Contractors who spray small, steep or waterlogged fields cannot take a tractor there, and knapsack crews are slow. We supply such contractors with machines, spares and repairs. They need an agricultural spraying octocopter drone that one person can unfold beside a field, fill, fly and refill all day.

It arrives in a small van or on a trailer, so it must fold by hand with its propellers still on. It is splashed with crop chemicals, rained on and hosed down. Chemicals change between jobs, so the liquid must drain from the lowest point without dismantling. Arms get broken: a contractor must be able to change one with hand tools and no soldering. If a motor stops in flight, the aircraft must stay level long enough to land.

Our customers already own flight packs of 22.2 V and 20 Ah, each 92 x 196 x 56 mm and 2.5 kg. The aircraft must run on these, and they must come off quickly for charging.

This is a middle-priced product. Cost matters, but a lost spraying day costs the customer more than a dearer part. Processes and suppliers are open.

| Need | Target or limit |
|---|---|
| Liquid carried | 15 kg |
| Flight at full load | 7 min |
| Spraying out a full load | within one such flight |
| Mass with packs, no liquid | 22 kg at most |
| Width over the turning propellers | 3.1 m at most |
| Folded, on its own feet | 1.6 x 1.6 m, 0.85 m high at most |
| Folding | by hand, no tools, propellers on |
| One motor stopped | level descent and landing |
| Surroundings | outdoors, wet, 0 to 40 °C |
| Volume | 120 a year |

The designer's answer:

**What the load asks of each rotor**

1. **Loads.** I allow 19 kg for the aircraft with packs, so it takes off at 34 kg. Leads and hoses come on top, so the check below also takes the 22 kg limit. Each rotor hovers at 34 x 9.81 / 8 = 42 N. With one motor dead, lift, level and yaw balance with the lowest peak when the four rotors nearest to it run at 1.41 times hover. For landing I take 3 g.

2. **Eight separate rotors of 730 mm.** Two rotors stacked on each of four arms would save four arms, but the lower one works in the upper one's wake and needs more power at the same size. On a 2,000 mm circle neighbouring axes are 765 mm apart, so the tips clear by 35 mm, and the span is 2,730 mm. The width limit would admit about 830 mm propellers, but their longer arms are harder to fold. I estimate 1.4 N m at 2,800 rpm: 410 W at each shaft, and about 3.8 kW from the packs.

3. **Direct-drive outrunners.** They give 1.7 N m lasting and 2.6 N m peak. Hover needs 1.4 N m, and the dead-motor case 1.41 x 1.4 = 2.0 N m, so it is an order to land at once. Peak thrust is 41.7 x 2.6 / 1.4, about 77 N. Two sealed 6901 bearings carry the shaft, and a circlip holds it against the thrust. The closed bell keeps spray from above off the windings.

4. **Two packs in series.** Seven minutes at 3.8 kW take 443 Wh. One pack holds 444 Wh, and even with 2.5 kg less to lift it would land almost flat. Two hold 888 Wh, and at 44.4 V the hover current is 86 A.

**Folding under the thrust**

5. **Arms hinged at mid-length, downward.** Folded up, they would stand over 1 m high. Hinged at the hub's edge and folded down, they would need far taller legs. With the pin 513 mm out and 606 mm up, the motor's rim clears the floor by 606 - 487 - 45 = 74 mm, and the blades clear it by about 67 mm. Legs 60 mm shorter would leave the blades 7 mm, too little on rough ground. The blades are set 6 degrees off crosswise, all the same way, so that neighbours pass each other.

6. **Thrust shuts the joint.** The pin lies 19 mm under the tube's axis. Peak thrust gives 77 N x 0.495 m = 38 N m, which presses the joint faces together. They touch up to 34 mm above the pin, so it takes about 1.13 kN, or 20 MPa in double shear of 6 mm. The hand screw on top carries only the arm's weight on the ground: 4.5 N m over 39.5 mm, or 114 N, and three times that in a 3 g landing. Disc springs squeeze phenolic bushes to brake an unlocked arm, but they can't be trusted to hold it.

7. **Carbon tubes, 30 mm across.** The inner tube has a 1.5 mm wall. At the outer root clamp, 77 N x 822 mm over its section gives 70 MPa. The outer tube has a 1 mm wall and sees 53 MPa at its socket. Sockets of 7075 are bonded on, with two rivets each as a second hold.

**Liquid below, electricity above**

8. **The hub is two 1.5 mm aluminium plates, 38 mm apart.** Two clamps per arm, 74 mm apart, turn the arm's moment into forces of up to 0.94 kN on the plates. The lower plate also carries legs and tank, so it is 7075.

9. **The tank hangs under the hub and the packs lie on top.** A tank above would leak onto the electronics. Its pyramid bottom leads to a sump, and a cock under the sump drains it through a spout that clears the cross brace. Draining by pulling off the push-in hose would dismantle the line and pour chemical over the hand. Once the tank is empty, that hose pulls off and the strainer cap unscrews for cleaning. Two raised beams on the roof lead the hangers' pull into the end walls.

10. **A dry bay between the plates** holds the power board, arm plugs and flight controller. A nylon wall, foam gaskets and the battery deck close it. The other modules between the plates are potted.

11. **A nozzle under four of the motors, no boom.** The downwash carries the spray down, and there is no boom to fold. Four nozzles of 0.55 l/min empty 15 litres in 6.8 min. The pump gives 3.5 l/min.

12. **Legs of 18 x 1 mm tube.** Standing, each leg carries 83 N at 151 mm from its clamp: 59 MPa, or 176 MPa at 3 g. A bolted cross brace keeps the legs from spreading.

**Leads and hoses through a moving joint**

13. Each arm has a power pair and a signal lead inside the tube. They pass the hinge through a 22 mm bore with rounded mouths. Folding draws 30 mm of slack, and grommets at the tube's ends keep the pull off the plugs. Each motor takes 18 A lasting and 27 A peak through a plug rated 30 A. Hoses are tied under the arms, with a free loop at the hinge.

**Making 120 a year**

- Plates, battery deck, pump plate and flat foam: laser-cut, with no tooling. The deck's lips are bent.
- Sockets, clamps and motor mounts: milled, with corner radii that suit the cutter. Round parts: turned.
- Motor covers: extruded with their fins, then trimmed.
- Bay wall and leg tees: printed in nylon, as moulds would not pay.
- Tank: rotationally moulded HDPE, 3 mm thick. Threaded necks are turned and fused on, and inserts sit in blind pockets so that no screw can leak.
- Bought: arm tubes, stators and magnet rings, bearings, propellers, speed controllers, pump, drain cock, nozzles, plugs and electronic modules.

**Order of assembly**

1. Build each arm complete, with motor and harness.
2. Fit wall, saddles, tank posts, board and power sockets on the lower plate, and solder the battery leads while it lies open.
3. Clamp on the landing gear.
4. Slide in the arms, plug them in and close the hub.
5. Lift the tank onto its posts and set four cross screws.
6. Fit mast, packs and, last, propellers.

**Service.** To change an arm, take off the tank for access from below, then the packs and the deck, unplug the arm through the hatch, free its hose if it sprays, remove one screw from below, slacken four and pull. The new arm is sealed again where it passes the bay's wall. Four cross screws release the tank once its filler cap, delivery hose and pump plug are off. Between chemicals, drain the tank by its cock, then spray clean water through pump and hoses.

**Check against the brief**

Five changes are not in the model that follows yet, and all hold up its release: a catch at each arm's joint, the fuses, larger spray tips, holders for the folded blades, and covers for the battery plugs.

| Target | Verdict |
|---|---|
| 15 kg of liquid | Met; upper tank mark at 15 litres |
| 7 min at full load | Met by calculation, on half the packs' energy, or at 22 kg on 3.8 x (37 / 34)^1.5 x 7 / 60 = 0.50 of their 0.89 kWh; to be flown |
| Full load sprayed in one flight | Not shown: 15 / (4 x 0.55) = 6.8 of the 7 min leaves almost nothing for turns, and the way out and back draws on the packs' reserve. Larger tips, within the pump's 3.5 l/min, have to be chosen and their flow measured |
| 22 kg | About 19 kg before leads and hoses; to be weighed. Even at 22 kg, hover needs 1.5 N m of the lasting 1.7 |
| 3.1 m wide | Met: 2.73 m |
| Folded 1.6 x 1.6 x 0.85 m | Met: about 1.4 x 1.4 x 0.83 m |
| Folding by hand, propellers on | Not met safely: the propellers stay on and the blades clear the ground by 67 mm, but an unlocked arm can fall until its joint has a catch |
| One motor stopped | Not shown: 2.0 N m is within the peak 2.6 but over the lasting 1.7, so the time that the motors bear it must be worked out against the time to land; control to be tested |
| Customers' packs | Met in size and voltage: two, strapped between padded lips; two straps and four plugs come undone by hand. Which plugs the customers' packs carry has to be asked |
| Arm change without soldering | Met |
| Draining at the lowest point | Met for the tank, by a cock under the sump; pump and spray hoses must be flushed; residue on the flat sump floor to be tested |
| Wet, 0 to 40 °C | To be tested, also with a hose and crop chemicals; the battery plugs lie outside the dry bay, unsealed, and need covers |
| 120 a year | Met in the choice of processes; only the tank's mould and the covers' die are special tools |
| Middle price | Not costed; parts and labour must be priced before release |
| One person, all day | Not shown: the lift out of the van, and the packs and chargers for a day's flights, are still to be worked out |

**Trade-offs I accept, and what is still open**

- The tank holds about 17.3 litres to the brim, and only the mark stops overfilling. Brimful at 22 kg, hover takes 1.4 x 39.3 / 34 = 1.6 N m, so near the lasting 1.7 that the hover torque must be measured. A tank 30 mm deeper would hold 3.5 x 3.5 x 0.3 dm = 3.7 litres more and take 1.4 x 43 / 34 = 1.8 N m, over the limit.
- Hinge friction is an estimated 4.9 N m against 4.5 N m of weight, which is thin, and water may halve it; to be measured wet. A falling arm can hurt, so each joint needs a catch that holds the unlocked arm up until a thumb frees it. At the hand screw's height it must carry 114 N; its spring, its release and its room beside the screw have to be worked out.
- Folded blades clear the floor by about 67 mm and are held only by the motors' cogging. A jolt can turn one into the floor, as it reaches 365 mm from an axis 119 mm up. Each propeller needs a holder for transport, still to be designed.
- There is no main fuse, because one that blew on an overload would drop the aircraft. Pulling a battery plug isolates it. Protection against fire is missed: each motor's feed needs a fuse, and the packs' link one for dead shorts only, slow enough that a motor's own fuse blows first. Loaded to three quarters at most, they come to 27 / 0.75 = 36 A, so 40 A, and 8 x 27 / 0.75 = 288 A, so 300 A. The short-circuit current that they must break has to be measured on the customers' packs, and their place in the dry bay worked out.

design.py (build123d, millimetres) builds the pieces and their assembly, and ends with product, the parts list, where each made piece names the folder of its shop programs. Its other words: bodies: what moves as one, the first standing still; joins: how the copies of a body hold; joints: a tree, each at 0 in the pose drawn; stops: copies that meet at the end of a range; cables: drawn only; order: each copy with the way it comes from, and how far; show: about six seconds of the product at work; carries: the load of its use; yearly: how many are made in a year; spec: the ratings, loads, sizes and flows of such a product; drives: what moves each axis; tools: tool points with their payload; balances: it walks, flies, swims or balances. Part 1 of 3:

FILE: design.py
"""Eight-rotor crop-spraying drone with folding arms. The centre line runs along y; the battery plugs are at -y."""

import math

from build123d import *


# ---- layout
ARMS = 8
ARM_ANGLES = [22.5 + 45 * k for k in range(ARMS)]
ARM_Z = 625
HINGE_R = 505
ROTOR_R = 1000
BLADE_ANGLES = [-70, -22, 31, 60, -67, -30, 21, 68]
NOZZLE_TURNS = {0: 180, 3: 0, 5: 158, 6: 22}  # the arms that spray, and the way each inlet is set
CLEAR = {3: 3.4, 4: 4.5, 5: 5.5}
PITCH = {3: 0.5, 4: 0.7, 5: 0.8, 9.73: 0.907, 10: 1.5, 28: 3, 38: 4}
PORT = 9.73  # G1/8 hose ports, ISO 228
EDGE = 0.5  # lead-in chamfers

# ---- arm tubes: roll-wrapped carbon fibre, bought cut to length, and drilled through their fittings at assembly
TUBE_D, INNER_WALL, OUTER_WALL = 30, 1.5, 1
INNER_TUBE_R, MOUNT_IN = 90, -50  # the arm's two ends, from the hub's middle and from the rotor's axis
INNER_SEAT, OUTER_SEAT = 7, 16  # from the joint face to each tube's end
OUTER_TUBE_R = HINGE_R + OUTER_SEAT
INNER_TUBE_L, OUTER_TUBE_L = HINGE_R - INNER_SEAT - INNER_TUBE_R, ROTOR_R + MOUNT_IN - OUTER_TUBE_R
BOLT_HOLE = 3.2
RIVET_D, RIVET_HOLE, RIVET_IN = 3.2, 3.3, 10  # a pair backs up each bond and clamp, and leaves the bore free for the leads
XT60_PIN = 3.6
POWER_LEAD, SIGNAL_LEAD = (4, XT60_PIN, -8), (2.5, 0, 6)  # diameter and place in the tube
GRIP_D, GRIP_T, GRIP_SQUEEZE, GRIP_SLIT = 28.4, 3, 0.3, 0.4
GRIP_RADII = (INNER_TUBE_R, ROTOR_R + MOUNT_IN - GRIP_T)

HUB_R, HUB_NOSE, HUB_CORNER = 195, 183, 5
PLATE_T, HUB_GAP = 1.5, 38
FLOOR_Z, CEILING_Z = ARM_Z - HUB_GAP / 2, ARM_Z + HUB_GAP / 2
UNDER_Z, TOP_Z = FLOOR_Z - PLATE_T, CEILING_Z + PLATE_T
CLAMP_RADII = (100, 174)
CLAMP_W, CLAMP_T, CLAMP_SCREW, CLAMP_SPLIT, CLAMP_CORNER = 45, 8, 18.5, 0.4, 1
STANDOFF_D, STANDOFF_THREAD = 6, 11

# ---- dry bay: a wall between the plates shuts in the board, its plugs and the controller, and the deck is its lid
BAY_R, BAY_WALL, BAY_H, BAY_TUBE_HOLE, BAY_DRAIN = 94.5, 1.5, 36.5, 30.4, 2
BAY_LOW, BAY_HIGH = 11, 27.5  # the leads' two levels over the floor
BAY_PORTS = [*[(a, BAY_LOW) for a in (0, 180, 225, 270, 315)], *[(a, BAY_HIGH) for a in (90, 225, 315)]]
BAY_GASKET_W, BAY_GASKET_T = 4.5, 2
HATCH_D, HATCH_GASKET_W, HATCH_GASKET_T = 160, 6, 7

# ---- battery deck: a padded lip at each end and a rib between the packs locate them
DECK_W, DECK_L, DECK_T, DECK_CORNER, DECK_LIFT, DECK_POST = 196, 202, 1.2, 8, 5, 80
DECK_LIP, DECK_BEND, CLINCH_HOLE = 16, 1.5, 4.2
STRAP_BAR, STRAP_SLOT = 10, (2.5, 22)
DECK_Z = TOP_Z + DECK_LIFT
PAD_W, PAD_L, PAD_T, PAD_HOLE = 194, 194, 5, 8
RIB_L, RIB_H = 186, 40
LIP_PAD_L, LIP_PAD_H, LIP_PAD_T = 180, DECK_LIP - PAD_T, 3

# ---- folding joint
SOCKET_D, SOCKET_BORE, SOCKET_GRIP, CABLE_BORE, MOUTH_R = 33, 30.2, 38, 22, 1.5
COLLAR_D, COLLAR_BLEND, INNER_COLLAR, OUTER_COLLAR = 34, 3.2, 8, 20
PIN_X, PIN_Z = 8, 19  # the pin lies beyond the joint face, under the tube
TONGUE_W, EAR_R, EAR_T, EAR_ROOM = 8, 6, 3.5, 0.7
FOLD, CHIN_Z = 90, PIN_Z + OUTER_COLLAR - PIN_X  # folded, the tongue's heel lies flat on the fork's chin
SLOT_DEEP, SLOT_CORNER = 5.2, 2.7
BUSH_D, BUSH_PRESS, BUSH_L, BUSH_FLANGE_T = 8, 0.05, 3.9, 1
SLOT_W = TONGUE_W + 2 * BUSH_FLANGE_T
FORK_W = SLOT_W + 2 * EAR_T
# Three nested disc springs draw the thin ears onto the bushes' flanges with 1750 N: 4.9 N m of friction, against 4.5 of the arm's weight
DISCS, DISC_D, DISC_BORE, DISC_T, DISC_CONE = 3, 12.5, 6.2, 0.7, 0.08  # DIN 2093 A 12.5, as fitted; the cone is 0.3 high when free
DISC_STACK = DISCS * DISC_T + DISC_CONE
PIN_D, PIN_PLAY, PIN_HEAD_D, PIN_HEAD_T, PIN_L, PIN_SHANK, PIN_SLOT, PIN_THREAD = 6, 0.03, 13, 2.4, 27, 17.2, 1.5, 5
LOCK_Z, LOCK_R, LOCK_FORK_W, LATCH_W, LATCH_SLOT = 20.5, 5, 26, 5.9, 6
LOCK_D, LOCK_L, LOCK_TURNS, LOCK_HOLE, LOCK_NECK = 5, 20, 4, 6.1, (4, 1.5)  # the neck: diameter, width
LOCK_SLOT_W, LOCK_SLOT_DEEP = 1, 1.2  # for a driver, under the knob
CONE_D, CONE_L, CONE_IN, CONE_LAND, CONE_ANGLE = 6, 3, 2.8, 1, 30
CONE_DRAW, CONE_PILOT = 0.15, 2.5  # the seat lies outboard of the screw, so that the cone draws the joint faces shut
CONE_BACK = CONE_L - CONE_IN + CONE_LAND
LOCK_WELL = CONE_BACK + LOCK_TURNS * PITCH[LOCK_D]  # the cone draws back into the ear, and can't come out
KNOB_HUB_D, KNOB_HUB_L, KNOB_WING, KNOB_TILT, KNOB_THREAD = 8, 11, (27, 10, 8), 60, 9  # home on its screw, the knob clears the ear by 1 when the cone seats
BLADE_SKEW = 6  # set this far off crosswise, all the same way, neighbouring blades fold past each other

# ---- motor mount, about the rotor's axis on the tube's axis
MOUNT_OUT, MOUNT_W, MOUNT_H, MOUNT_WALL, MOUNT_ROOF, MOUNT_CORNER, POCKET_CORNER = 42, 50, 36, 1.5, 2, 4, 13
MOUNT_L, MOUNT_MID = MOUNT_OUT - MOUNT_IN, (MOUNT_OUT + MOUNT_IN) / 2
WELL_D, WELL_DEEP, WELL_FLOOR = 33, 6, 1  # a blind well keeps the leads off the shaft's end
SLEEVE_D, SLEEVE_L, SLEEVE_BORE, WIRE_BORE = SOCKET_D, 45, 30.15, 25
SLEEVE_END = MOUNT_IN - SLEEVE_L
LUG_W, LUG_L, LUG_TOP, LUG_BOTTOM, SLIT_W, SLIT_L, SEAT_CORNER = 14, 30, -16, -24, 2.5, 33, 7
PINCH_X, PINCH_Z = (-88, -72), -20
LEAD_X, LEAD_Z, GROMMET_HOLE = 13, -8, 12
COVER_INSET, COVER_THREAD = 3.5, 7
COVER_SCREWS = [(MOUNT_MID + a * (MOUNT_L / 2 - COVER_INSET), b * (MOUNT_W / 2 - COVER_INSET)) for a in (-1, 1) for b in (-1, 1)]
COVER_T, FINS, FIN_T, FIN_H, FIN_PITCH, FIN_START, FIN_NOTCH = 2, 9, 1, 10, 6, -23, (32, 14)
ESC_SIZE, ESC_AT = (56, 32, 14), (-1, -6.5)

# ---- motor, from its foot upward
MOTOR_D, MOTOR_PILOT, PILOT_PLAY, PILOT_L, MOTOR_SQUARE = 90, 30, 0.05, 2, 30
MOTOR_SCREWS = [(a * MOTOR_SQUARE / 2, b * MOTOR_SQUARE / 2) for a in (-1, 1) for b in (-1, 1)]
BASE_H, BASE_BEVEL, BASE_FLOOR, BASE_WELL, BASE_HUB_D, BASE_BOSS_D, BASE_BLEND = 7, 2, MOUNT_WALL, 43.2, 36.6, 8, 3.2
VENT_D, VENT_R, NOTCHES, NOTCH_W, NOTCH_H = GROMMET_HOLE, 34.5, 18, 5, 2.5
SHOULDER_D, TOWER_D, TOWER_BORE, TOWER_RELIEF, BOND = 36, 34, 21, (28, 6, 18), 0.04  # the relief: diameter, from, to
BEARING_D, SHAFT_D, BEARING_W = 24, 12, 6  # 6901
SEAT_D = BEARING_D + 0.03  # room for the retaining compound, which holds when the base is hot
JOURNAL_D = SHAFT_D - 0.01  # g5: the inner rings slide on it, so that the wave washer sets the preload
STATOR_D, STATOR_Z, STATOR_H, SLOTS, COIL_OVER = 81, 11, 15, 36, 3
TOWER_H = STATOR_Z + STATOR_H
MAGNETS, MAGNET_W, AIR_GAP, RING_ID, RING_Z, RING_TOP = 40, 5.4, 0.4, 87, 8.1, 29.5
WAVE_H = 0.8  # as fitted; 1.4 free
BELL_Z, BELL_EDGE, BELL_CROWN, BELL_TOP, BOSS_D, NOSE_D, BELL_PRESS = TOWER_H + WAVE_H, 31.3, 35, 40, 36, 18, 0.03
BELL_WELLS = ((42.4, 30.1), (36, 31.1), (29, 32.1), (22.5, 33))  # radius and floor of each step under the crown
SHAFT_HEAD_D, SHAFT_HEAD_T, SHAFT_END, SHAFT_BORE, SHAFT_BORE_L, SHAFT_ROOT = 16, 3, -5, 9.5, 38, 0.4
CLIP_GROOVE_D, CLIP_GROOVE_W, CLIP_T = 11.5, 1.1, 1  # DIN 471 12 x 1

# ---- propeller: rows of radius, chord, thickness, blade angle, sweep
PROP_D, PROP_HUB_T, PROP_BORE, PROP_CIRCLE, PROP_PILOT_L = 730, 10, 10, 23, 8
BLADE = [(10, 29, 8, 0, 0), (28, 31, 8, 8, 0), (50, 45, 7, 19, -1), (80, 63, 6, 23, -3), (115, 68, 5.5, 19, -5), (170, 61, 4.5, 13, -4),
         (240, 49, 3.5, 9, -2), (305, 37, 2.5, 7, 0), (345, 28, 2, 6.5, 0), (PROP_D / 2, 11, 1, 6, -5)]
PROP_SCREWS = [(PROP_CIRCLE / 2 * math.cos(math.radians(a)), PROP_CIRCLE / 2 * math.sin(math.radians(a))) for a in (45, 135, 225, 315)]
PROP_CAP_D, PROP_CAP_T = 32, 3

# ---- landing gear
SKID_X, SKID_Z, SKID_D, SKID_L, GEAR_WALL = 283, 15, 20, 590, 1
LEG_D, LEG_WALL, LEG_Y, LEG_SPLAY, LEG_BEND = 18, 1, 107, 8.5, 72
BRACE_D, BRACE_Z, CROSS_D = 14, 139, 16
FOAM_END_L, FOAM_MID_L = 162, 162
TEE_WALL, TEE_PLAY, TEE_FLOOR, TEE_SLIT, TEE_WEB, TEE_EAR = 3, 0.1, 3, 1.2, 10, 4.5
SKID_TEE, BRACE_TEE, CROSS_TEE = (SKID_D, LEG_D, 44, 42), (LEG_D, BRACE_D, 38, 30), (BRACE_D, CROSS_D, 40, 30)  # run, branch, length, height
CROSS_BOLT_Z = 21  # a bolt through each end of the cross brace keeps the legs from spreading
LEG_CLAMP_X, LEG_CLAMP_W, LEG_CLAMP_SCREW, LEG_CLAMP_H = 128, 35, 13.5, 12
HOOP_Z = UNDER_Z - LEG_CLAMP_H
SPLAY = math.radians(LEG_SPLAY)
BRACE_X = SKID_X - (BRACE_Z - SKID_Z) * math.tan(SPLAY)
LEG_START = SKID_D / 2 + TEE_FLOOR
LEG_TANGENT = LEG_BEND * math.tan((math.pi / 2 - SPLAY) / 2)
KNEE_X = SKID_X - (HOOP_Z - SKID_Z) * math.tan(SPLAY)
SIDE_BRACE_L = 2 * (LEG_Y - LEG_D / 2 - TEE_FLOOR)
CROSS_BRACE_L = round(2 * (BRACE_X - BRACE_D / 2 - TEE_FLOOR), 1)

# ---- tank, with blind pockets for its inserts: rows of height, width, length, corner radius
TANK_TOP, TANK_BOTTOM, TANK_WALL, TANK_SHOULDER, TANK_BLEND = 558, 358, 3, 18, 14
TANK_ROWS = [(TANK_BOTTOM, 124, 92, 22), (458, 348, 348, 28), (TANK_TOP, 368, 368, 30)]
TANK_SLOPE = math.atan2(TANK_ROWS[1][0] - TANK_BOTTOM, (TANK_ROWS[1][1] - TANK_ROWS[0][1]) / 2)
HANGER_X, HANGER_Y = 58, 150
HANGERS = [(a * HANGER_X, b * HANGER_Y) for a in (-1, 1) for b in (-1, 1)]
BEAM_SIZE, BEAM_H, BEAM_TAPER, BEAM_BLEND, BEAM_FOOT = (52, 360, 18), 13, 12, 6, 4  # two raised beams lead the hangers' pull into the end walls
KEEL_X, KEEL_SIZE, KEEL_TAPER, KEEL_BLEND = 66, (80, 84, 16), 5, 8  # the sump runs on over the pump's plate
LEVELS, TICK_X, TICK_L, TICK_PROUD = {10: 498, 15: 538}, -110, 50, 0.7  # litres and height; 15 is the rated fill
TANK_BOSS_D, TANK_BOSS_DEEP, TANK_BOSS_FLANGE_D, TANK_BOSS_FLANGE_T, TANK_BOSS_THREAD = 10, 12, 18, 1.5, 9
TANK_BOSS_PRESS, POCKET_DEEP = 0.05, TANK_BOSS_DEEP + EDGE  # the press is that before the knurl is raised
BOSS_Z = TANK_TOP + BEAM_H + TANK_BOSS_FLANGE_T
HANGER_D, HANGER_PLAY, HANGER_THREAD, HANGER_HOLE = 12, 0.1, 12, 4.2
HANGER_FOOT_D, HANGER_FOOT_H, HANGER_FOOT_T, HANGER_END, HANGER_BOLT_Z = 17, 16, 3, 6.5, 11.5  # heights over the insert
HANGER_L = UNDER_Z - BOSS_Z - HANGER_END
STUB_H, STUB_FOOT, STUB_RIM, NECK_WALL = 6, 2.5, 0.5, 4
NECK_AT, NECK_D, NECK_TOP, NECK_THREAD, NECK_ROOM = (-110, 143), 38, 676, 12, 41  # container thread 38 x 4
NECK_L = NECK_TOP - TANK_TOP - STUB_H
CAP_D, CAP_H, CAP_T, CAP_THREAD, CAP_SEAT, CAP_RELIEF, CAP_CHAMBER, CAP_FLUTES, FLUTE_D = 44, 29, 3, 6, 11, 38.6, 30, 16, 5
VALVE_STEM_D, VALVE_D, CAP_VENT, CAP_VENTS = 4, 12, 1.5, [(-4, 0), (4, 0)]  # air comes in by the vents and leaves by the valve's stem
GASKET_T, GASKET_SQUEEZE = 2, 0.3
OUTLET_AT, OUTLET_D, OUTLET_L, OUTLET_THREAD = (-34, 0), 28, 10, 9  # container thread 28 x 3
OUTLET_Z = TANK_BOTTOM - STUB_H - OUTLET_L
STRAINER_CAP_D, STRAINER_HEAD, STRAINER_D, STRAINER_L = 34, 7, 14, 50

# ---- pump and its plate
SUMP_BOSSES = [(x, y) for x in (24, 85) for y in (-21, 21)]
PUMP_X, PUMP_FEET, PUMP_AXIS, PUMP_PLATE_T, BUFFER_D, BUFFER_H, BUFFER_THREAD = 155, (26, 24), 28, 2.5, 15, 15, 4
PUMP_PLATE = [(14, 30), (110, 32), (189, 32)]
PUMP_WINDOWS = [(54, 44, 40), (PUMP_X, 34, 44)]  # middle, length, width
PUMP_PLATE_Z = TANK_BOTTOM - TANK_BOSS_FLANGE_T - PUMP_PLATE_T
PUMP_Z = PUMP_PLATE_Z + PUMP_PLATE_T + BUFFER_H
PUMP_SCREWS = [(a * PUMP_FEET[0], b * PUMP_FEET[1]) for a in (-1, 1) for b in (-1, 1)]
PUMP_PORT_X, PUMP_FRONT, PUMP_BACK, PUMP_SOCKET = 12, -56, 68, (8, 5, 12)  # socket: diameter, depth, height over the shaft
PUMP_PLUG_L = 16

# ---- spray line
HOSE_D, FITTING_D, ELBOW_H, ELBOW_REACH, FITTING_L = 8, 15, 15, 23.5, 21
HOSE_TEES = [(0, 9, 0), (0, -54, 90), (0, 72, -90)]  # x, y and the way of the branch
HOSE_TEE_LUG = 11
DRAIN_PORT, SPOUT = 31, (36, 34)  # the cock's port under the outlet; the spout's reach and end
TIE_RADII = (250, 325, 435, 590, 695, 803)
NOZZLE_X, STEM_D, STEM_TIP_D, STEM_L, STEM_BARREL, STEM_THREADS = -38, 26, 20, 43, 29, (10, 10)
STEM_HOLLOW = (10, 23, 27)  # inner and outer diameter, depth
INLET_Z, INLET_L, VALVE_Z, NOZZLE_L = -13, 38, -39, 56

# ---- packs and avionics
PACK_SIZE, PACK_X, PACK_CORNER = (92, 196, 56), 52, 6
PACK_Z = DECK_Z + DECK_T + PAD_T
STRAP_Y, STRAP_W, STRAP_T = 50, 20, 1.2
PLUG_AT, PLUG_SIZE, PLUG_H, PLUG_PIN, PLUG_GRIP, PLUG_EAR, PLUG_EAR_T = (101, -126), (25, 12), 22, 6.5, 0.04, 20, 3  # 8 mm bullet contacts
BALANCE_PLUGS = [((-36, -136), 20), ((66, -152), 20)]
BOARD_D, BOARD_T, BOARD_LIFT, BOARD_POST, BOARD_PAD_R = 120, 2, 5, 25, 52
BOARD_POSTS = [(a * BOARD_POST, b * BOARD_POST) for a in (-1, 1) for b in (-1, 1)]
BOARD_Z = FLOOR_Z + BOARD_LIFT
XT60_SIZE, XT60_HOLE, XT60_FRONT, XT60_TONGUE, XT60_BACK = (15.5, 8.2), 2.7, 8, 7.3, 26  # from its pins outward
BATTERY_LEAD, BATTERY_LEAD_HOLE = 8, 5.8  # 6 AWG
SENSOR_R, SENSOR_SIZE, SENSOR_HOLE = 77, (12, 24, 22), 9
FUSED_PAD_R, FUSED_PAD_S, BATTERY_PADS = 56, 3, (225, 315)  # the packs' minus and plus come in between two arms
TRAY_W, TRAY_L, TRAY_T, TRAY_LIFT = 62, 66, 2, 12
TRAY_Z = BOARD_Z + BOARD_T + TRAY_LIFT
CONTROLLER_SIZE, FOAM_T = (40, 60, 15), 3
CONTROLLER_Z = TRAY_Z + TRAY_T + FOAM_T
POWER_MODULE, RECEIVER = ((40, 28, 14), (145, 0)), ((40, 26, 12), (-145, 0))
PUMP_DRIVER, LAMP = ((47, 34, 22), (-6, -143)), ((22, 11, 28), (-4, -172))
PUMP_LEAD_AT, MAST_LEAD_AT = (31, -148), (22, 150)
MAST_AT, MAST_D, MAST_L, MAST_SOCKET = (0, 150), 5, 145, 12
FOOT_D, FOOT_T, FOOT_STEM_D, FOOT_H, FOOT_THREAD = 20, 3, 10, 27, 8
CUP_D, CUP_STEM_D, CUP_H, CUP_BORE_L = 34, 9, 14, 8
ANTENNA_D, ANTENNA_H = 64, 14
MAST_Z = TOP_Z + FOOT_H - MAST_SOCKET
CUP_Z = MAST_Z + MAST_L - CUP_BORE_L

UP = (Align.CENTER, Align.CENTER, Align.MIN)
DOWN = (Align.CENTER, Align.CENTER, Align.MAX)


def polar(r, degrees, across=0):
    a = math.radians(degrees)
    return (r * math.cos(a) - across * math.sin(a), r * math.sin(a) + across * math.cos(a))


CLAMP_HOLES = [polar(r, a, s * CLAMP_SCREW) for a in ARM_ANGLES for r in CLAMP_RADII for s in (-1, 1)]
LEG_CLAMPS = [(a * LEG_CLAMP_X, b * LEG_Y) for b in (-1, 1) for a in (-1, 1)]
LEG_POSTS = [(x, y + s * LEG_CLAMP_SCREW) for x, y in LEG_CLAMPS for s in (-1, 1)]
DECK_POSTS = [(a * DECK_POST, b * DECK_POST) for a in (-1, 1) for b in (-1, 1)]
HOSE_TEE_SCREWS = [(x + polar(-HOSE_TEE_LUG, a)[0], y + polar(-HOSE_TEE_LUG, a)[1]) for x, y, a in HOSE_TEES]
PLUG_PLACES = [Location((s * PLUG_AT[0], PLUG_AT[1], 0), (0, 0, s * 45)) for s in (-1, 1)]
PLUG_SCREWS = [tuple((place * Pos(s * PLUG_EAR, 0)).position)[:2] for place in PLUG_PLACES for s in (-1, 1)]
VENTS = [polar(VENT_R, 90 + 45 * k) for k in range(8)]  # the phase leads come in by the first
CLOCK_SCREWS = [polar(CLAMP_RADII[0], a) for a in ARM_ANGLES]  # each clocks an arm; with it out and the caps slack, the arm slides out
LOWER_HOLES = {BAY_DRAIN: [polar(HATCH_D / 2, 135)], CLEAR[3]: LEG_POSTS + PLUG_SCREWS + BOARD_POSTS + HOSE_TEE_SCREWS + CLOCK_SCREWS, CLEAR[4]: CLAMP_HOLES, CLEAR[5]: HANGERS,
               GROMMET_HOLE: [PUMP_LEAD_AT]}
UPPER_HOLES = {CLEAR[3]: LEG_POSTS, CLINCH_HOLE: DECK_POSTS, CLEAR[4]: [*CLAMP_HOLES, MAST_AT], GROMMET_HOLE: [MAST_LEAD_AT]}


# ---------------------------------------------------------------- features

def section(points):
    """Half of a round piece's section, as (radius, height), ready to revolve about z."""
    with BuildSketch(Plane.XZ) as half:
        Polygon(*points, align=None)
    return half.sketch


def rod(d, start, end, mode=Mode.ADD):
    way = Vector(end) - Vector(start)
    with Locations(Plane(origin=start, z_dir=way)):
        Cylinder(d / 2, way.length, align=UP, mode=mode)


def bore(d, start, end):
    rod(d, start, end, Mode.SUBTRACT)


def tapped(d, at, way, deep):
    """A blind thread, with the tap drill three pitches deeper."""
    at, way = Vector(at), Vector(way)
    bore(d, at, at + way * deep)
    bore(d - PITCH[d], at, at + way * (deep + 3 * PITCH[d]))


def plate(sketch, thickness, holes):
    with BuildPart() as flat:
        extrude(sketch, amount=thickness)
        for d, places in holes.items():
            with Locations(*places):
                Hole(d / 2)
    return flat.part


def tube(d, wall, length):
    with BuildPart() as cut:
        with BuildSketch():
            Circle(d / 2)
            Circle(d / 2 - wall, mode=Mode.SUBTRACT)
        extrude(amount=length)
    return cut.part


def turned(points):
    with BuildPart() as piece:
        revolve(section(points), Axis.Z)
    return piece.part


# ---------------------------------------------------------------- hub

def hub_outline():
    with BuildSketch() as outline:
        RegularPolygon(HUB_R, ARMS, rotation=ARM_ANGLES[0])
        RegularPolygon(HUB_NOSE, ARMS, major_radius=False, mode=Mode.INTERSECT)
        fillet(outline.vertices(), HUB_CORNER)
        with Locations(Location(NECK_AT, ARM_ANGLES[2]) * Pos(NECK_ROOM, 0)):  # the filler neck slides in here
            SlotCenterToCenter(2 * NECK_ROOM, NECK_ROOM, mode=Mode.SUBTRACT)
    return outline.sketch


def power_socket_outline(room=0):
    with BuildSketch() as outline:
        RectangleRounded(PLUG_SIZE[0] + 4 + 2 * room, PLUG_SIZE[1] + 4 + 2 * room, 3 + room)
        SlotCenterToCenter(2 * PLUG_EAR, 8 + 2 * room)
    return outline.sketch


def upper_outline():
    """The power sockets stand on posts, and the plate lifts off over them."""
    with BuildSketch() as outline:
        add(hub_outline())
        Circle(HATCH_D / 2, mode=Mode.SUBTRACT)
        with Locations(*PLUG_PLACES):
            add(power_socket_outline(0.5), mode=Mode.SUBTRACT)
    return outline.sketch


def deck_outline(length, corner=0):
    with BuildSketch() as outline:
        Rectangle(DECK_W, length)
        if corner:
            fillet(outline.vertices(), corner)
        with GridLocations(DECK_W - 2 * STRAP_BAR - STRAP_SLOT[0], 2 * STRAP_Y, 2, 2):
            SlotOverall(*STRAP_SLOT[::-1], rotation=90, mode=Mode.SUBTRACT)
        with Locations(*DECK_POSTS):
            Circle(CLEAR[3] / 2, mode=Mode.SUBTRACT)
    return outline.sketch


def tray_outline():
    with BuildSketch() as outline:
        RectangleRounded(TRAY_W, TRAY_L, HUB_CORNER)
    return outline.sketch


def make_lower_plate():
    return plate(hub_outline(), PLATE_T, LOWER_HOLES)


def make_upper_plate():
    return plate(upper_outline(), PLATE_T, UPPER_HOLES)


def make_battery_deck():
    top = DECK_T + DECK_LIP
    with BuildPart() as deck:
        for grow, mode in ((DECK_T, Mode.ADD), (0, Mode.SUBTRACT)):
            with BuildSketch(Plane.YZ) as channel:
                with Locations((0, top)):
                    Rectangle(DECK_L + 2 * grow, DECK_LIP + grow, align=(Align.CENTER, Align.MAX))
                fillet(channel.vertices().group_by(Axis.Y)[0], DECK_BEND + grow)
            extrude(amount=DECK_W / 2, both=True, mode=mode)
        fillet(deck.edges().filter_by(Axis.Y).group_by(Axis.Z)[-1], DECK_CORNER)
        extrude(deck_outline(DECK_L + 2 * DECK_T), amount=top, mode=Mode.INTERSECT)
    return deck.part


def make_pack_rib():
    with BuildPart() as rib:
        with BuildSketch():
            RectangleRounded(RIB_L, RIB_H, HUB_CORNER)
        extrude(amount=2 * PACK_X - PACK_SIZE[0])
    return rib.part


def make_lip_pad():
    with BuildPart() as pad:
        with BuildSketch():
            RectangleRounded(LIP_PAD_L, LIP_PAD_H, LIP_PAD_T)
        extrude(amount=LIP_PAD_T)
    return pad.part


def make_hatch_gasket():
    return tube(HATCH_D + 2 + 2 * HATCH_GASKET_W, HATCH_GASKET_W, HATCH_GASKET_T)


def bay_outline(width):
    """A ring with a flat for each arm and one between each two, about the wall's middle."""
    with BuildSketch() as outline:
        for side, mode in ((1, Mode.ADD), (-1, Mode.SUBTRACT)):
            RegularPolygon(BAY_R + (side * width - BAY_WALL) / 2, 2 * ARMS, major_radius=False, rotation=ARM_ANGLES[0] / 2, mode=mode)
    return outline.sketch


def make_bay_wall():
    with BuildPart() as wall:
        extrude(bay_outline(BAY_WALL), amount=BAY_H)
        for d, (a, z) in [*((BAY_TUBE_HOLE, (a, HUB_GAP / 2)) for a in ARM_ANGLES), *((GROMMET_HOLE, port) for port in BAY_PORTS)]:
            bore(d, (*polar(BAY_R - 2 * BAY_WALL, a), z), (*polar(BAY_R + BAY_WALL, a), z))
    return wall.part


def make_bay_gasket():
    with BuildPart() as gasket:
        extrude(bay_outline(BAY_GASKET_W), amount=BAY_GASKET_T)
    return gasket.part


def make_controller_tray():
    return plate(tray_outline(), TRAY_T, {CLEAR[3]: BOARD_POSTS})


def make_battery_pad():
    with BuildPart() as pad:
        with BuildSketch():
            RectangleRounded(PAD_W, PAD_L, HUB_CORNER)
            with Locations(*DECK_POSTS):  # the deck's screws come out through these
                Circle(PAD_HOLE / 2, mode=Mode.SUBTRACT)
            with GridLocations(0, 2 * STRAP_Y, 1, 2):  # the straps lie in these
                RectangleRounded(DECK_W - 2 * STRAP_BAR + 2, STRAP_SLOT[1], 1, mode=Mode.SUBTRACT)
        extrude(amount=PAD_T)
    return pad.part


def make_controller_pad():
    with BuildPart() as pad:
        with BuildSketch():
            RectangleRounded(*CONTROLLER_SIZE[:2], HUB_CORNER)
        extrude(amount=FOAM_T)
    return pad.part


def clamp_outline(d, width, height):
    """Half of a split clamp: the tube's axis is the origin, and the half lies toward -y."""
    with BuildSketch() as outline:
        with Locations((0, -CLAMP_SPLIT)):
            Rectangle(width, height - CLAMP_SPLIT, align=(Align.CENTER, Align.MAX))
        fillet(outline.vertices(), CLAMP_CORNER)
        Circle(d / 2, mode=Mode.SUBTRACT)
    return outline.sketch


def clamp_half(d, width, height, screw, hole):
    with BuildPart() as half:
        extrude(clamp_outline(d, width, height), amount=CLAMP_T / 2, both=True)
        for s in (-1, 1):
            bore(hole, (s * screw, 0, 0), (s * screw, -height, 0))
    return half.part


def make_root_saddle():
    with BuildPart() as saddle:
        add(clamp_half(TUBE_D, CLAMP_W, HUB_GAP / 2, CLAMP_SCREW, 4))
        bore(3, (0, 0, 0), (0, -HUB_GAP / 2, 0))
    return saddle.part


def make_root_cap():
    return clamp_half(TUBE_D, CLAMP_W, HUB_GAP / 2, CLAMP_SCREW, CLEAR[4])


def make_leg_clamp():
    return clamp_half(LEG_D, LEG_CLAMP_W, LEG_CLAMP_H, LEG_CLAMP_SCREW, CLEAR[3])


STANDOFF_SKIN = [(STANDOFF_D / 2 - 0.3, 0), (STANDOFF_D / 2, 0.3), (STANDOFF_D / 2, HUB_GAP - 0.3), (STANDOFF_D / 2 - 0.3, HUB_GAP)]


def make_hub_standoff():
    with BuildPart() as post:
        revolve(section([(0, 0), *STANDOFF_SKIN, (0, HUB_GAP)]), Axis.Z)
        tapped(3, (0, 0, 0), (0, 0, 1), STANDOFF_THREAD)
        tapped(3, (0, 0, HUB_GAP), (0, 0, -1), STANDOFF_THREAD)
    return post.part


def make_power_board():
    with BuildPart() as board:
        with BuildSketch():
            RegularPolygon(BOARD_D / 2, ARMS, major_radius=False)
            with Locations(*BOARD_POSTS):
                Circle(BOLT_HOLE / 2, mode=Mode.SUBTRACT)
            with Locations(*[polar(BOARD_PAD_R, a, s * XT60_PIN) for a in ARM_ANGLES for s in (-1, 1)]):
                Circle(XT60_HOLE / 2, mode=Mode.SUBTRACT)
            with Locations(*[polar(BOARD_PAD_R, a) for a in BATTERY_PADS]):
                Circle(BATTERY_LEAD_HOLE / 2, mode=Mode.SUBTRACT)
        extrude(amount=BOARD_T)
    return board.part


# ---------------------------------------------------------------- arms

def arm_tube(wall, length, rivets):
    with BuildPart() as cut:
        with BuildSketch(Plane.YZ):
            Circle(TUBE_D / 2)
            Circle(TUBE_D / 2 - wall, mode=Mode.SUBTRACT)
        extrude(amount=length)
        for x in rivets:
            bore(RIVET_HOLE, (x, TUBE_D, 0), (x, -TUBE_D, 0))
    return cut.part


def make_inner_tube():
    clock = CLAMP_RADII[0] - INNER_TUBE_R
    with BuildPart() as inner:
        add(arm_tube(INNER_WALL, INNER_TUBE_L, [INNER_TUBE_L - RIVET_IN]))
        bore(BOLT_HOLE, (clock, 0, 0), (clock, 0, -TUBE_D))
    return inner.part


def make_outer_tube():
    return arm_tube(OUTER_WALL, OUTER_TUBE_L, [RIVET_IN, OUTER_TUBE_L - RIVET_IN])


def make_lead_grommet():
    """Slit to each hole, it clips over the finished harness at the tube's end, so that folding pulls on no plug."""
    d, y, z = POWER_LEAD
    with BuildPart() as grommet:
        with BuildSketch():
            Circle(GRIP_D / 2)
            for size, across, up in ((d, -y, z), (d, y, z), SIGNAL_LEAD):
                with Locations(Location((across, up), math.degrees(math.atan2(up, across)))):
                    Circle((size - GRIP_SQUEEZE) / 2, mode=Mode.SUBTRACT)
                    Rectangle(GRIP_D, GRIP_SLIT, align=(Align.MIN, Align.CENTER), mode=Mode.SUBTRACT)
        extrude(amount=GRIP_T)
    return grommet.part


# A socket is drawn with its joint face on z = 0 and its sleeve toward -z; +y is the top of the arm.
def socket_skin(seat, collar):
    end = -seat - SOCKET_GRIP
    return [(SOCKET_D / 2 - 0.3, end), (SOCKET_D / 2, end + 0.3), (SOCKET_D / 2, -collar)]


def socket_bore(seat):
    end = -seat - SOCKET_GRIP
    return [(SOCKET_BORE / 2 + EDGE, end), (SOCKET_BORE / 2, end + EDGE), (SOCKET_BORE / 2, -seat), (CABLE_BORE / 2 + 1, -seat), (CABLE_BORE / 2, 1 - seat)]


def collar_outline(lower, depth, upper):
    with BuildSketch() as outline:
        Circle(COLLAR_D / 2)
        Rectangle(lower, depth, align=(Align.CENTER, Align.MAX))
        Rectangle(upper, LOCK_Z + LOCK_R, align=(Align.CENTER, Align.MIN))
        fillet([v for v in outline.vertices() if abs(math.hypot(v.X, v.Y) - COLLAR_D / 2) < 1e-3 and abs(v.Y) > 1], COLLAR_BLEND)
    return outline.sketch


INNER_LUGS, OUTER_LUGS = (FORK_W, CHIN_Z, LOCK_FORK_W), (TONGUE_W, PIN_Z + PIN_X, LATCH_W)


def socket(seat, collar, lugs):
    skin, inside = socket_skin(seat, collar), socket_bore(seat)
    with BuildPart() as body:
        revolve(section([(0, skin[0][1]), *skin, (0, -collar)]), Axis.Z)
        extrude(collar_outline(*lugs), amount=-collar)
        revolve(section([(0, inside[0][1]), *inside, (CABLE_BORE / 2, 0), (0, 0)]), Axis.Z, mode=Mode.SUBTRACT)
        fillet(body.faces().sort_by(Axis.Z)[-1].inner_wires()[0].edges(), MOUTH_R)
        rod(2 * LOCK_R, (-lugs[2] / 2, LOCK_Z, 0), (lugs[2] / 2, LOCK_Z, 0))
        bore(RIVET_HOLE, (SOCKET_D, 0, -seat - RIVET_IN), (-SOCKET_D, 0, -seat - RIVET_IN))
    return body.part


def slots_outline():
    """The room for the latch, and the pocket that lets the two ears spring."""
    with BuildSketch() as outline:
        with Locations((0, LOCK_Z - LOCK_R - SLOT_CORNER)):
            RectangleRounded(LATCH_SLOT, 2 * LOCK_R + 2 * SLOT_CORNER + 2, SLOT_CORNER, align=(Align.CENTER, Align.MIN))
        with Locations((0, -PIN_Z)):
            RectangleRounded(SLOT_W, 2 * EAR_R - 1, SLOT_CORNER)
    return outline.sketch


def make_inner_socket():
    with BuildPart() as fork:
        add(socket(INNER_SEAT, INNER_COLLAR, INNER_LUGS))
        with BuildSketch(Plane.YZ.offset(SLOT_W / 2), Plane.YZ.offset(-FORK_W / 2)):
            with Locations((-PIN_Z, 0)):
                Rectangle(2 * EAR_R, PIN_X, align=(Align.CENTER, Align.MIN))
            with Locations((-PIN_Z, PIN_X)):
                Circle(EAR_R)
        extrude(amount=EAR_T)
        extrude(slots_outline(), amount=SLOT_DEEP, both=True, mode=Mode.SUBTRACT)
        bore(PIN_D, (-FORK_W / 2, -PIN_Z, PIN_X), (FORK_W / 2, -PIN_Z, PIN_X))
        bore(LOCK_HOLE, (-LOCK_FORK_W / 2, LOCK_Z, 0), (LATCH_SLOT / 2 + LOCK_WELL, LOCK_Z, 0))
        bore(LOCK_D, (0, LOCK_Z, 0), (LOCK_FORK_W / 2, LOCK_Z, 0))
    return fork.part


# Room beside the tongue and the latch for the fork's ears: width that stays, and the middle and radius of the corner
RELIEFS = [(TONGUE_W, (-PIN_Z, -PIN_X), EAR_R + EAR_ROOM), (LATCH_W, (LOCK_Z, 0), LOCK_R + EAR_ROOM)]
CONE_SLOPE = math.tan(math.radians(CONE_ANGLE))
CONE_SEAT_R = CONE_D / 2 - (CONE_L - CONE_IN + (LATCH_SLOT - LATCH_W) / 2) * CONE_SLOPE + CONE_DRAW


def make_outer_socket():
    with BuildPart() as tongue:
        add(socket(OUTER_SEAT, OUTER_COLLAR, OUTER_LUGS))
        fillet(tongue.edges().filter_by(Axis.X).group_by(Axis.Y)[0].sort_by(Axis.Z)[-1], PIN_X)
        for width, (y, z), r in RELIEFS:
            with BuildSketch(Plane.YZ.offset(width / 2), Plane.YZ.offset(-width / 2 - COLLAR_D)):
                with Locations((y + math.copysign(COLLAR_D / 2 - r, y), z + COLLAR_D / 2 - r)):
                    RectangleRounded(COLLAR_D, COLLAR_D, r)
            extrude(amount=COLLAR_D, mode=Mode.SUBTRACT)
        bore(BUSH_D, (-TONGUE_W / 2, -PIN_Z, -PIN_X), (TONGUE_W / 2, -PIN_Z, -PIN_X))
        with Locations(Plane(origin=(-LATCH_W / 2, LOCK_Z, -CONE_DRAW), z_dir=(1, 0, 0))):
            Cone(CONE_SEAT_R, CONE_PILOT / 2, (CONE_SEAT_R - CONE_PILOT / 2) / CONE_SLOPE, align=UP, mode=Mode.SUBTRACT)
            Cylinder(CONE_PILOT / 2, LATCH_W, align=UP, mode=Mode.SUBTRACT)
    return tongue.part


PIN_SKIN = [(PIN_THREAD / 2 - EDGE, -PIN_L), (PIN_THREAD / 2, EDGE - PIN_L), (PIN_THREAD / 2, -PIN_SHANK - 0.3), ((PIN_D - PIN_PLAY) / 2, -PIN_SHANK),
            ((PIN_D - PIN_PLAY) / 2, 0), (PIN_HEAD_D / 2, 0), (PIN_HEAD_D / 2, PIN_HEAD_T)]


def make_hinge_pin():
    with BuildPart() as pin:
        revolve(section([(0, -PIN_L), *PIN_SKIN, (0, PIN_HEAD_T)]), Axis.Z)
        with Locations((0, 0, PIN_HEAD_T)):
            Box(2 * PIN_HEAD_D, PIN_SLOT, PIN_HEAD_T, mode=Mode.SUBTRACT)
    return pin.part


BUSH_BORE = PIN_D + 0.07  # pressing it in closes the bore by the interference
BUSH_SKIN = [((BUSH_D + BUSH_PRESS) / 2 - 0.3, -BUSH_L), ((BUSH_D + BUSH_PRESS) / 2, EDGE - BUSH_L), ((BUSH_D + BUSH_PRESS) / 2, 0), (EAR_R, 0), (EAR_R, BUSH_FLANGE_T)]


def make_hinge_bush():
    """Its flange is the friction washer."""
    return turned([(BUSH_BORE / 2, -BUSH_L), *BUSH_SKIN, (BUSH_BORE / 2, BUSH_FLANGE_T)])


LOCK_STEM = [(LOCK_D / 2 - EDGE, LOCK_L), (LOCK_D / 2, LOCK_L - EDGE), (LOCK_D / 2, CONE_BACK + LOCK_NECK[1]), (LOCK_NECK[0] / 2, CONE_BACK + LOCK_NECK[1]),
             (LOCK_NECK[0] / 2, CONE_BACK), (CONE_D / 2, CONE_BACK)]
LOCK_CONE = [(CONE_D / 2 - CONE_L * CONE_SLOPE, -CONE_IN), (CONE_D / 2, CONE_L - CONE_IN)]


def make_lock_screw():
    """It goes in through the far ear, and a driver draws it into the near ear's thread before its knob is set on; z = 0 is the near ear's inner face."""
    with BuildPart() as screw:
        revolve(section([(0, -CONE_IN), *LOCK_CONE, *LOCK_STEM[::-1], (0, LOCK_L)]), Axis.Z)
        with Locations((0, 0, LOCK_L)):
            Box(2 * LOCK_D, LOCK_SLOT_W, LOCK_SLOT_DEEP, align=DOWN, mode=Mode.SUBTRACT)
    return screw.part


def mount_outline(inset=0, corner=MOUNT_CORNER):
    with BuildSketch() as outline:
        with Locations((MOUNT_MID, 0)):
            RectangleRounded(MOUNT_L - 2 * inset, MOUNT_W - 2 * inset, corner)
    return outline.sketch


def sleeve_outline():
    """The clamp sleeve seen from its end: a circle, and two tangents down to the lugs."""
    reach = math.hypot(LUG_W / 2, LUG_BOTTOM)
    touch = polar(SLEEVE_D / 2, math.degrees(math.atan2(LUG_BOTTOM, LUG_W / 2) + math.acos(SLEEVE_D / 2 / reach)))
    with BuildSketch() as outline:
        with BuildLine():
            ThreePointArc(touch, (0, SLEEVE_D / 2), (-touch[0], touch[1]))
            Polyline((-touch[0], touch[1]), (-LUG_W / 2, LUG_BOTTOM), (LUG_W / 2, LUG_BOTTOM), touch)
        make_face()
    return outline.sketch


def make_motor_mount():
    with BuildPart() as mount:
        with BuildSketch(Plane.YZ.offset(SLEEVE_END)):
            add(sleeve_outline())
        extrude(amount=SLEEVE_L)
        with BuildSketch(Plane.XY.offset(LUG_TOP)):  # seats for the pinch screws
            with Locations(*[(SLEEVE_END, s * (LUG_W + MOUNT_W) / 2) for s in (-1, 1)]):
                RectangleRounded(2 * SLEEVE_L, MOUNT_W, SEAT_CORNER)
        extrude(amount=-MOUNT_H, mode=Mode.SUBTRACT)
        with Locations((SLEEVE_END + LUG_L, 0, -MOUNT_H / 2)):
            Box(SLEEVE_L, MOUNT_W, MOUNT_H, align=(Align.MIN, Align.CENTER, Align.MAX), mode=Mode.SUBTRACT)
        extrude(mount_outline(), amount=MOUNT_H / 2, both=True)
        with BuildSketch(Plane.XY.offset(-MOUNT_H / 2)):
            add(mount_outline(MOUNT_WALL, POCKET_CORNER))
        extrude(amount=MOUNT_H - MOUNT_ROOF, mode=Mode.SUBTRACT)
        rod(WELL_D, (0, 0, MOUNT_H / 2), (0, 0, MOUNT_H / 2 - WELL_DEEP - WELL_FLOOR))
        bore(SLEEVE_BORE, (SLEEVE_END, 0, 0), (MOUNT_IN, 0, 0))
        with Locations(Plane.YZ.offset(SLEEVE_END)):
            Cone(SLEEVE_BORE / 2 + EDGE, SLEEVE_BORE / 2, EDGE, align=UP, mode=Mode.SUBTRACT)
        bore(WIRE_BORE, (MOUNT_IN, 0, 0), (MOUNT_IN + POCKET_CORNER, 0, 0))
        with BuildSketch(Plane.XY.offset(LUG_BOTTOM)):
            with Locations((SLEEVE_END, 0)):
                SlotOverall(2 * SLIT_L, SLIT_W)
        extrude(amount=-LUG_BOTTOM, mode=Mode.SUBTRACT)
        for x in PINCH_X:
            bore(CLEAR[3], (x, 0, PINCH_Z), (x, LUG_W / 2, PINCH_Z))
            bore(3, (x, 0, PINCH_Z), (x, -LUG_W / 2, PINCH_Z))
        bore(RIVET_HOLE, (MOUNT_IN - RIVET_IN, -SLEEVE_D, 0), (MOUNT_IN - RIVET_IN, SLEEVE_D, 0))
        bore(GROMMET_HOLE, (LEAD_X, 0, LEAD_Z), (LEAD_X, MOUNT_W, LEAD_Z))
        bore(MOTOR_PILOT, (0, 0, MOUNT_H / 2 - WELL_DEEP), (0, 0, MOUNT_H))
        for x, y in MOTOR_SCREWS:
            bore(CLEAR[4], (x, y, 0), (x, y, MOUNT_H))
        for x, y in COVER_SCREWS:
            tapped(3, (x, y, -MOUNT_H / 2), (0, 0, 1), COVER_THREAD)
    return mount.part


FIN_YS = [(k - (FINS - 1) / 2) * FIN_PITCH for k in range(FINS)]


def make_mount_cover():
    """The speed controller's heat sink. Where no nozzle hangs, the stem's hole is the drain."""
    with BuildPart() as cover:
        with Locations(*[(FIN_START, y, -COVER_T) for y in FIN_YS]):
            Box(MOUNT_OUT - FIN_START, FIN_T, FIN_H, align=(Align.MIN, Align.CENTER, Align.MAX))
        with Locations(*[(FIN_NOTCH[0], s * (FIN_NOTCH[1] + MOUNT_W / 2), 0) for s in (-1, 1)]):
            Box(MOUNT_W, MOUNT_W, MOUNT_H, align=(Align.MIN, Align.CENTER, Align.MAX), mode=Mode.SUBTRACT)
        extrude(mount_outline(), amount=-COVER_T)
        for x, y in COVER_SCREWS:
            bore(CLEAR[3], (x, y, 0), (x, y, -COVER_T))
        bore(CLEAR[5], (NOZZLE_X, 0, 0), (NOZZLE_X, 0, -COVER_T))
    return cover.part


# ---------------------------------------------------------------- motor and propeller

BASE_UNDER = [((MOTOR_PILOT - PILOT_PLAY) / 2 - EDGE, -PILOT_L), ((MOTOR_PILOT - PILOT_PLAY) / 2, EDGE - PILOT_L), ((MOTOR_PILOT - PILOT_PLAY) / 2, 0),
              (MOTOR_D / 2 - BASE_BEVEL, 0), (MOTOR_D / 2, BASE_BEVEL), (MOTOR_D / 2, BASE_H)]
BASE_OVER = [((TOWER_D - BOND) / 2 - EDGE, TOWER_H), ((TOWER_D - BOND) / 2, TOWER_H - EDGE), ((TOWER_D - BOND) / 2, STATOR_Z),
             (SHOULDER_D / 2, STATOR_Z), (SHOULDER_D / 2, BASE_H), (MOTOR_D / 2, BASE_H)]
LOWER_SEAT = [(SEAT_D / 2 + 0.3, -PILOT_L), (SEAT_D / 2, 0.3 - PILOT_L), (SEAT_D / 2, BEARING_W - PILOT_L), (TOWER_BORE / 2, BEARING_W - PILOT_L)]
UPPER_SEAT = [(SEAT_D / 2 + 0.3, TOWER_H), (SEAT_D / 2, TOWER_H - 0.3), (SEAT_D / 2, TOWER_H - BEARING_W), (TOWER_BORE / 2, TOWER_H - BEARING_W)]


def base_hub_outline():
    with BuildSketch() as outline:
        Circle(BASE_HUB_D / 2)
        with Locations(*MOTOR_SCREWS):
            Circle(BASE_BOSS_D / 2)
        fillet([v for v in outline.vertices() if abs(math.hypot(v.X, v.Y) - BASE_HUB_D / 2) < 1e-3 and abs(v.Y) > 1], BASE_BLEND)
    return outline.sketch


def make_motor_base():
    relief, low, high = TOWER_RELIEF
    with BuildPart() as base:
        revolve(section([*BASE_UNDER[:-1], *BASE_OVER[::-1], *UPPER_SEAT, *LOWER_SEAT[::-1]]), Axis.Z)
        bore(relief, (0, 0, low), (0, 0, high))
        with BuildSketch(Plane.XY.offset(BASE_FLOOR)):
            Circle(BASE_WELL)
            add(base_hub_outline(), mode=Mode.SUBTRACT)
        extrude(amount=BASE_H - BASE_FLOOR, mode=Mode.SUBTRACT)
        with Locations((0, 0, BASE_H)):
            with PolarLocations(BASE_WELL, NOTCHES):
                Box(2 * NOTCH_W, NOTCH_W, 2 * NOTCH_H, mode=Mode.SUBTRACT)
        for x, y in VENTS:
            bore(VENT_D, (x, y, 0), (x, y, BASE_H))
        for x, y in MOTOR_SCREWS:
            bore(4, (x, y, 0), (x, y, BASE_H))
    return base.part


BELL_OVER = [(BOSS_D / 2 - EDGE, BELL_TOP), (BOSS_D / 2, BELL_TOP - EDGE), (BOSS_D / 2, BELL_CROWN), (MOTOR_D / 2 - 0.8, BELL_EDGE),
             (MOTOR_D / 2, BELL_EDGE - 0.8), (MOTOR_D / 2, RING_TOP)]
BELL_UNDER = [((RING_ID - BOND) / 2 - 0.3, BELL_Z), ((RING_ID - BOND) / 2, BELL_Z + 0.3), ((RING_ID - BOND) / 2, RING_TOP), (MOTOR_D / 2, RING_TOP)]
SHAFT_HEAD_Z = BELL_TOP - SHAFT_HEAD_T
BELL_BORE = [(SHAFT_HEAD_D / 2 + 0.25, BELL_TOP), (SHAFT_HEAD_D / 2 + 0.25, SHAFT_HEAD_Z), (SHAFT_D / 2 + EDGE, SHAFT_HEAD_Z),
             ((SHAFT_D - BELL_PRESS) / 2, SHAFT_HEAD_Z - EDGE), ((SHAFT_D - BELL_PRESS) / 2, BELL_Z)]


def make_motor_bell():
    """With its ring and shaft it is balanced to G6.3, by epoxy putty under the crown."""
    with BuildPart() as bell:
        revolve(section([*BELL_UNDER[:-1], *BELL_OVER[::-1], *BELL_BORE]), Axis.Z)
        for outer, floor in BELL_WELLS:
            revolve(section([(NOSE_D / 2, BELL_Z), (outer, BELL_Z), (outer, floor), (NOSE_D / 2, floor)]), Axis.Z, mode=Mode.SUBTRACT)
        for x, y in PROP_SCREWS:
            bore(3, (x, y, BELL_Z), (x, y, BELL_TOP))
    return bell.part


SHAFT_TOP = BELL_TOP + PROP_PILOT_L
SHAFT_UNDER = [(JOURNAL_D / 2 - 0.3, SHAFT_END), (JOURNAL_D / 2, SHAFT_END + 0.3), (JOURNAL_D / 2, BELL_Z), (SHAFT_D / 2, BELL_Z + EDGE), (SHAFT_D / 2, SHAFT_HEAD_Z - SHAFT_ROOT),
               (SHAFT_D / 2 + SHAFT_ROOT, SHAFT_HEAD_Z), (SHAFT_HEAD_D / 2, SHAFT_HEAD_Z), (SHAFT_HEAD_D / 2, BELL_TOP - SHAFT_ROOT)]

SHAFT_OVER = [((PROP_BORE - PILOT_PLAY) / 2 - EDGE, SHAFT_TOP), ((PROP_BORE - PILOT_PLAY) / 2, SHAFT_TOP - EDGE),
              ((PROP_BORE - PILOT_PLAY) / 2, BELL_TOP), ((PROP_BORE - PILOT_PLAY) / 2 + SHAFT_ROOT, BELL_TOP - SHAFT_ROOT), (SHAFT_HEAD_D / 2, BELL_TOP - SHAFT_ROOT)]


def make_motor_shaft():
    with BuildPart() as shaft:
        revolve(section([(0, SHAFT_END), *SHAFT_UNDER[:-1], *SHAFT_OVER[::-1], (0, SHAFT_TOP)]), Axis.Z)
        groove = [(CLIP_GROOVE_D / 2, -PILOT_L), (SHAFT_D, -PILOT_L), (SHAFT_D, -PILOT_L - CLIP_GROOVE_W), (CLIP_GROOVE_D / 2, -PILOT_L - CLIP_GROOVE_W)]
        revolve(section(groove), Axis.Z, mode=Mode.SUBTRACT)
        r, deep = SHAFT_BORE / 2, SHAFT_END + SHAFT_BORE_L
        revolve(section([(0, SHAFT_END), (r, SHAFT_END), (r, deep), (0, deep + r * math.tan(math.radians(20)))]), Axis.Z, mode=Mode.SUBTRACT)
    return shaft.part


def make_motor_stator():
    yoke, shoe = 30.5, STATOR_D / 2 - 1
    with BuildPart() as stator:
        with BuildSketch(Plane.XY.offset(STATOR_Z)):
            Circle(STATOR_D / 2)
            Circle(shoe, mode=Mode.SUBTRACT)
            with PolarLocations(shoe, SLOTS, start_angle=180 / SLOTS):  # slot mouths
                Rectangle(4, 1.6, mode=Mode.SUBTRACT)
            Circle(yoke)
            Circle(yoke - 3, mode=Mode.SUBTRACT)
            with PolarLocations(23.5, 6):  # spokes
                Rectangle(10, 4)
            Circle(TOWER_D / 2 + 2.5)
            Circle(TOWER_D / 2, mode=Mode.SUBTRACT)
        extrude(amount=STATOR_H)
        with Locations((0, 0, STATOR_Z + STATOR_H / 2)):
            with PolarLocations((yoke + shoe) / 2, SLOTS):  # wound teeth
                Box(shoe - yoke + 0.6, 4.8, STATOR_H + 2 * COIL_OVER)
    return stator.part


def make_motor_rotor():
    face = STATOR_D / 2 + AIR_GAP
    with BuildPart() as rotor:
        revolve(section([(RING_ID / 2, RING_Z), (MOTOR_D / 2, RING_Z), (MOTOR_D / 2, RING_TOP), (RING_ID / 2, RING_TOP)]), Axis.Z)
        with Locations((0, 0, STATOR_Z)):
            with PolarLocations(face, MAGNETS):
                Box(RING_ID / 2 - face + 0.2, MAGNET_W, STATOR_H, align=(Align.MIN, Align.CENTER, Align.MIN))
    return rotor.part


def make_bearing_inner():
    bore_r, land, race, w = SHAFT_D / 2, 7.9, 7.2, BEARING_W
    return turned([(bore_r, 0), (land, 0), (land, 1.9), (race, 1.9), (race, w - 1.9), (land, w - 1.9), (land, w), (bore_r, w)])


def make_bearing_outer():
    ball, seal, race, w = 7.25, 8.1, 10.2, BEARING_W
    return turned([(ball, 1.95), (seal, 1.95), (seal, 0.3), (race, 0.3), (race, 0), (BEARING_D / 2, 0), (BEARING_D / 2, w), (race, w), (race, w - 0.3), (seal, w - 0.3),
                   (seal, w - 1.95), (ball, w - 1.95)])


def make_wave_washer():
    wave = (WAVE_H - 0.2) / 2
    rims = [Edge.make_spline([(*polar(r, a), wave + wave * math.cos(math.radians(3 * a))) for a in range(0, 360, 10)], periodic=True) for r in (6.1, 9)]
    with BuildPart() as washer:
        extrude(Face.make_surface_from_curves(*rims), amount=0.2, dir=(0, 0, 1))
    return washer.part


def make_circlip():
    inner, lug, gap = CLIP_GROOVE_D / 2, 3.3, 3.3
    with BuildPart() as ring:
        with BuildSketch():
            with Locations((0, 0.36)):
                Circle(inner + 1.44)
            with Locations((-3.35, -0.6 * inner), (3.35, -0.6 * inner)):
                Rectangle(3.4, inner + lug, align=(Align.CENTER, Align.MAX))
            Circle(inner + lug, mode=Mode.INTERSECT)
            Circle(inner, mode=Mode.SUBTRACT)
            Rectangle(gap, inner + 2 * lug, align=(Align.CENTER, Align.MAX), mode=Mode.SUBTRACT)
            with Locations((-3.35, -6.5), (3.35, -6.5)):
                Circle(0.85, mode=Mode.SUBTRACT)
        extrude(amount=CLIP_T)
    return ring.part


def aerofoil(radius, chord, thick, angle, sweep):
    """One section of the blade along +x; its nose leads toward +y."""
    camber = min(angle, 8) * 0.004 * chord
    stations = ((0, 0), (0.04, 0.55), (0.15, 0.9), (0.35, 1), (0.6, 0.82), (0.82, 0.48), (1, 0.1))

    def point(u, height):
        y, z = polar((0.5 - u) * chord, angle, 4 * camber * u * (1 - u) + height * thick / 2)
        return (radius, y + sweep, z + PROP_HUB_T / 2)

    skin = [point(u, h) for u, h in stations[::-1]] + [point(u, -h) for u, h in stations[1:]]
    return Face(Wire([Edge.make_spline(skin, parameters=list(range(len(skin)))), Edge.make_line(skin[-1], skin[0])]))


def make_propeller_ccw():
    with BuildPart() as blade:
        loft([aerofoil(*row) for row in BLADE])
    with BuildPart() as propeller:
        Cylinder(BOSS_D / 2, PROP_HUB_T, align=UP)
        with PolarLocations(0, 2):
            add(blade.part)
        bore(PROP_BORE, (0, 0, 0), (0, 0, PROP_HUB_T))
        for x, y in PROP_SCREWS:
            bore(BOLT_HOLE, (x, y, 0), (x, y, PROP_HUB_T))
    return propeller.part


def make_propeller_cw():
    with BuildPart() as propeller:
        add(mirror(make_propeller_ccw(), Plane.XZ, mode=Mode.PRIVATE))
    return propeller.part


PROP_CAP_SKIN = [(PROP_CAP_D / 2 - 0.8, PROP_CAP_T), (PROP_CAP_D / 2, PROP_CAP_T - 0.8), (PROP_CAP_D / 2, 0)]


def make_propeller_cap():
    with BuildPart() as cap:
        revolve(section([(PROP_BORE / 2, 0), *PROP_CAP_SKIN[::-1], (PROP_BORE / 2, PROP_CAP_T)]), Axis.Z)
        with Locations(*PROP_SCREWS):
            Hole(CLEAR[3] / 2)
    return cap.part


# ---------------------------------------------------------------- landing gear

LEG_FOOT = (SKID_X - LEG_START * math.sin(SPLAY), SKID_Z + LEG_START * math.cos(SPLAY))


def make_leg_hoop():
    x, z = LEG_FOOT
    with BuildPart() as hoop:
        with BuildLine() as path:
            FilletPolyline((-x, 0, z), (-KNEE_X, 0, HOOP_Z), (KNEE_X, 0, HOOP_Z), (x, 0, z), radius=LEG_BEND)
        with BuildSketch(Plane(origin=(-x, 0, z), z_dir=(math.sin(SPLAY), 0, math.cos(SPLAY)))):
            Circle(LEG_D / 2)
            Circle(LEG_D / 2 - LEG_WALL, mode=Mode.SUBTRACT)
        sweep(path=path.wire())
    return hoop.part


def make_skid():
    return tube(SKID_D, GEAR_WALL, SKID_L)


def make_side_brace():
    return tube(BRACE_D, GEAR_WALL, SIDE_BRACE_L)


CROSS_BRACE_HOLES = [CROSS_BRACE_L / 2 + s * (BRACE_X - CROSS_BOLT_Z) for s in (-1, 1)]


def make_cross_brace():
    with BuildPart() as brace:
        add(tube(CROSS_D, GEAR_WALL, CROSS_BRACE_L))
        for z in CROSS_BRACE_HOLES:
            bore(BOLT_HOLE, (-CROSS_D, 0, z), (CROSS_D, 0, z))
    return brace.part


def make_end_sleeve():
    return tube(2 * SKID_Z, SKID_Z - SKID_D / 2, FOAM_END_L)


def make_middle_sleeve():
    return tube(2 * SKID_Z, SKID_Z - SKID_D / 2, FOAM_MID_L)


def tee_screws(run, branch, *_):
    return [(s * (branch / 2 + TEE_WALL + TEE_EAR), run / 2 + TEE_WALL + TEE_EAR) for s in (-1, 1)]
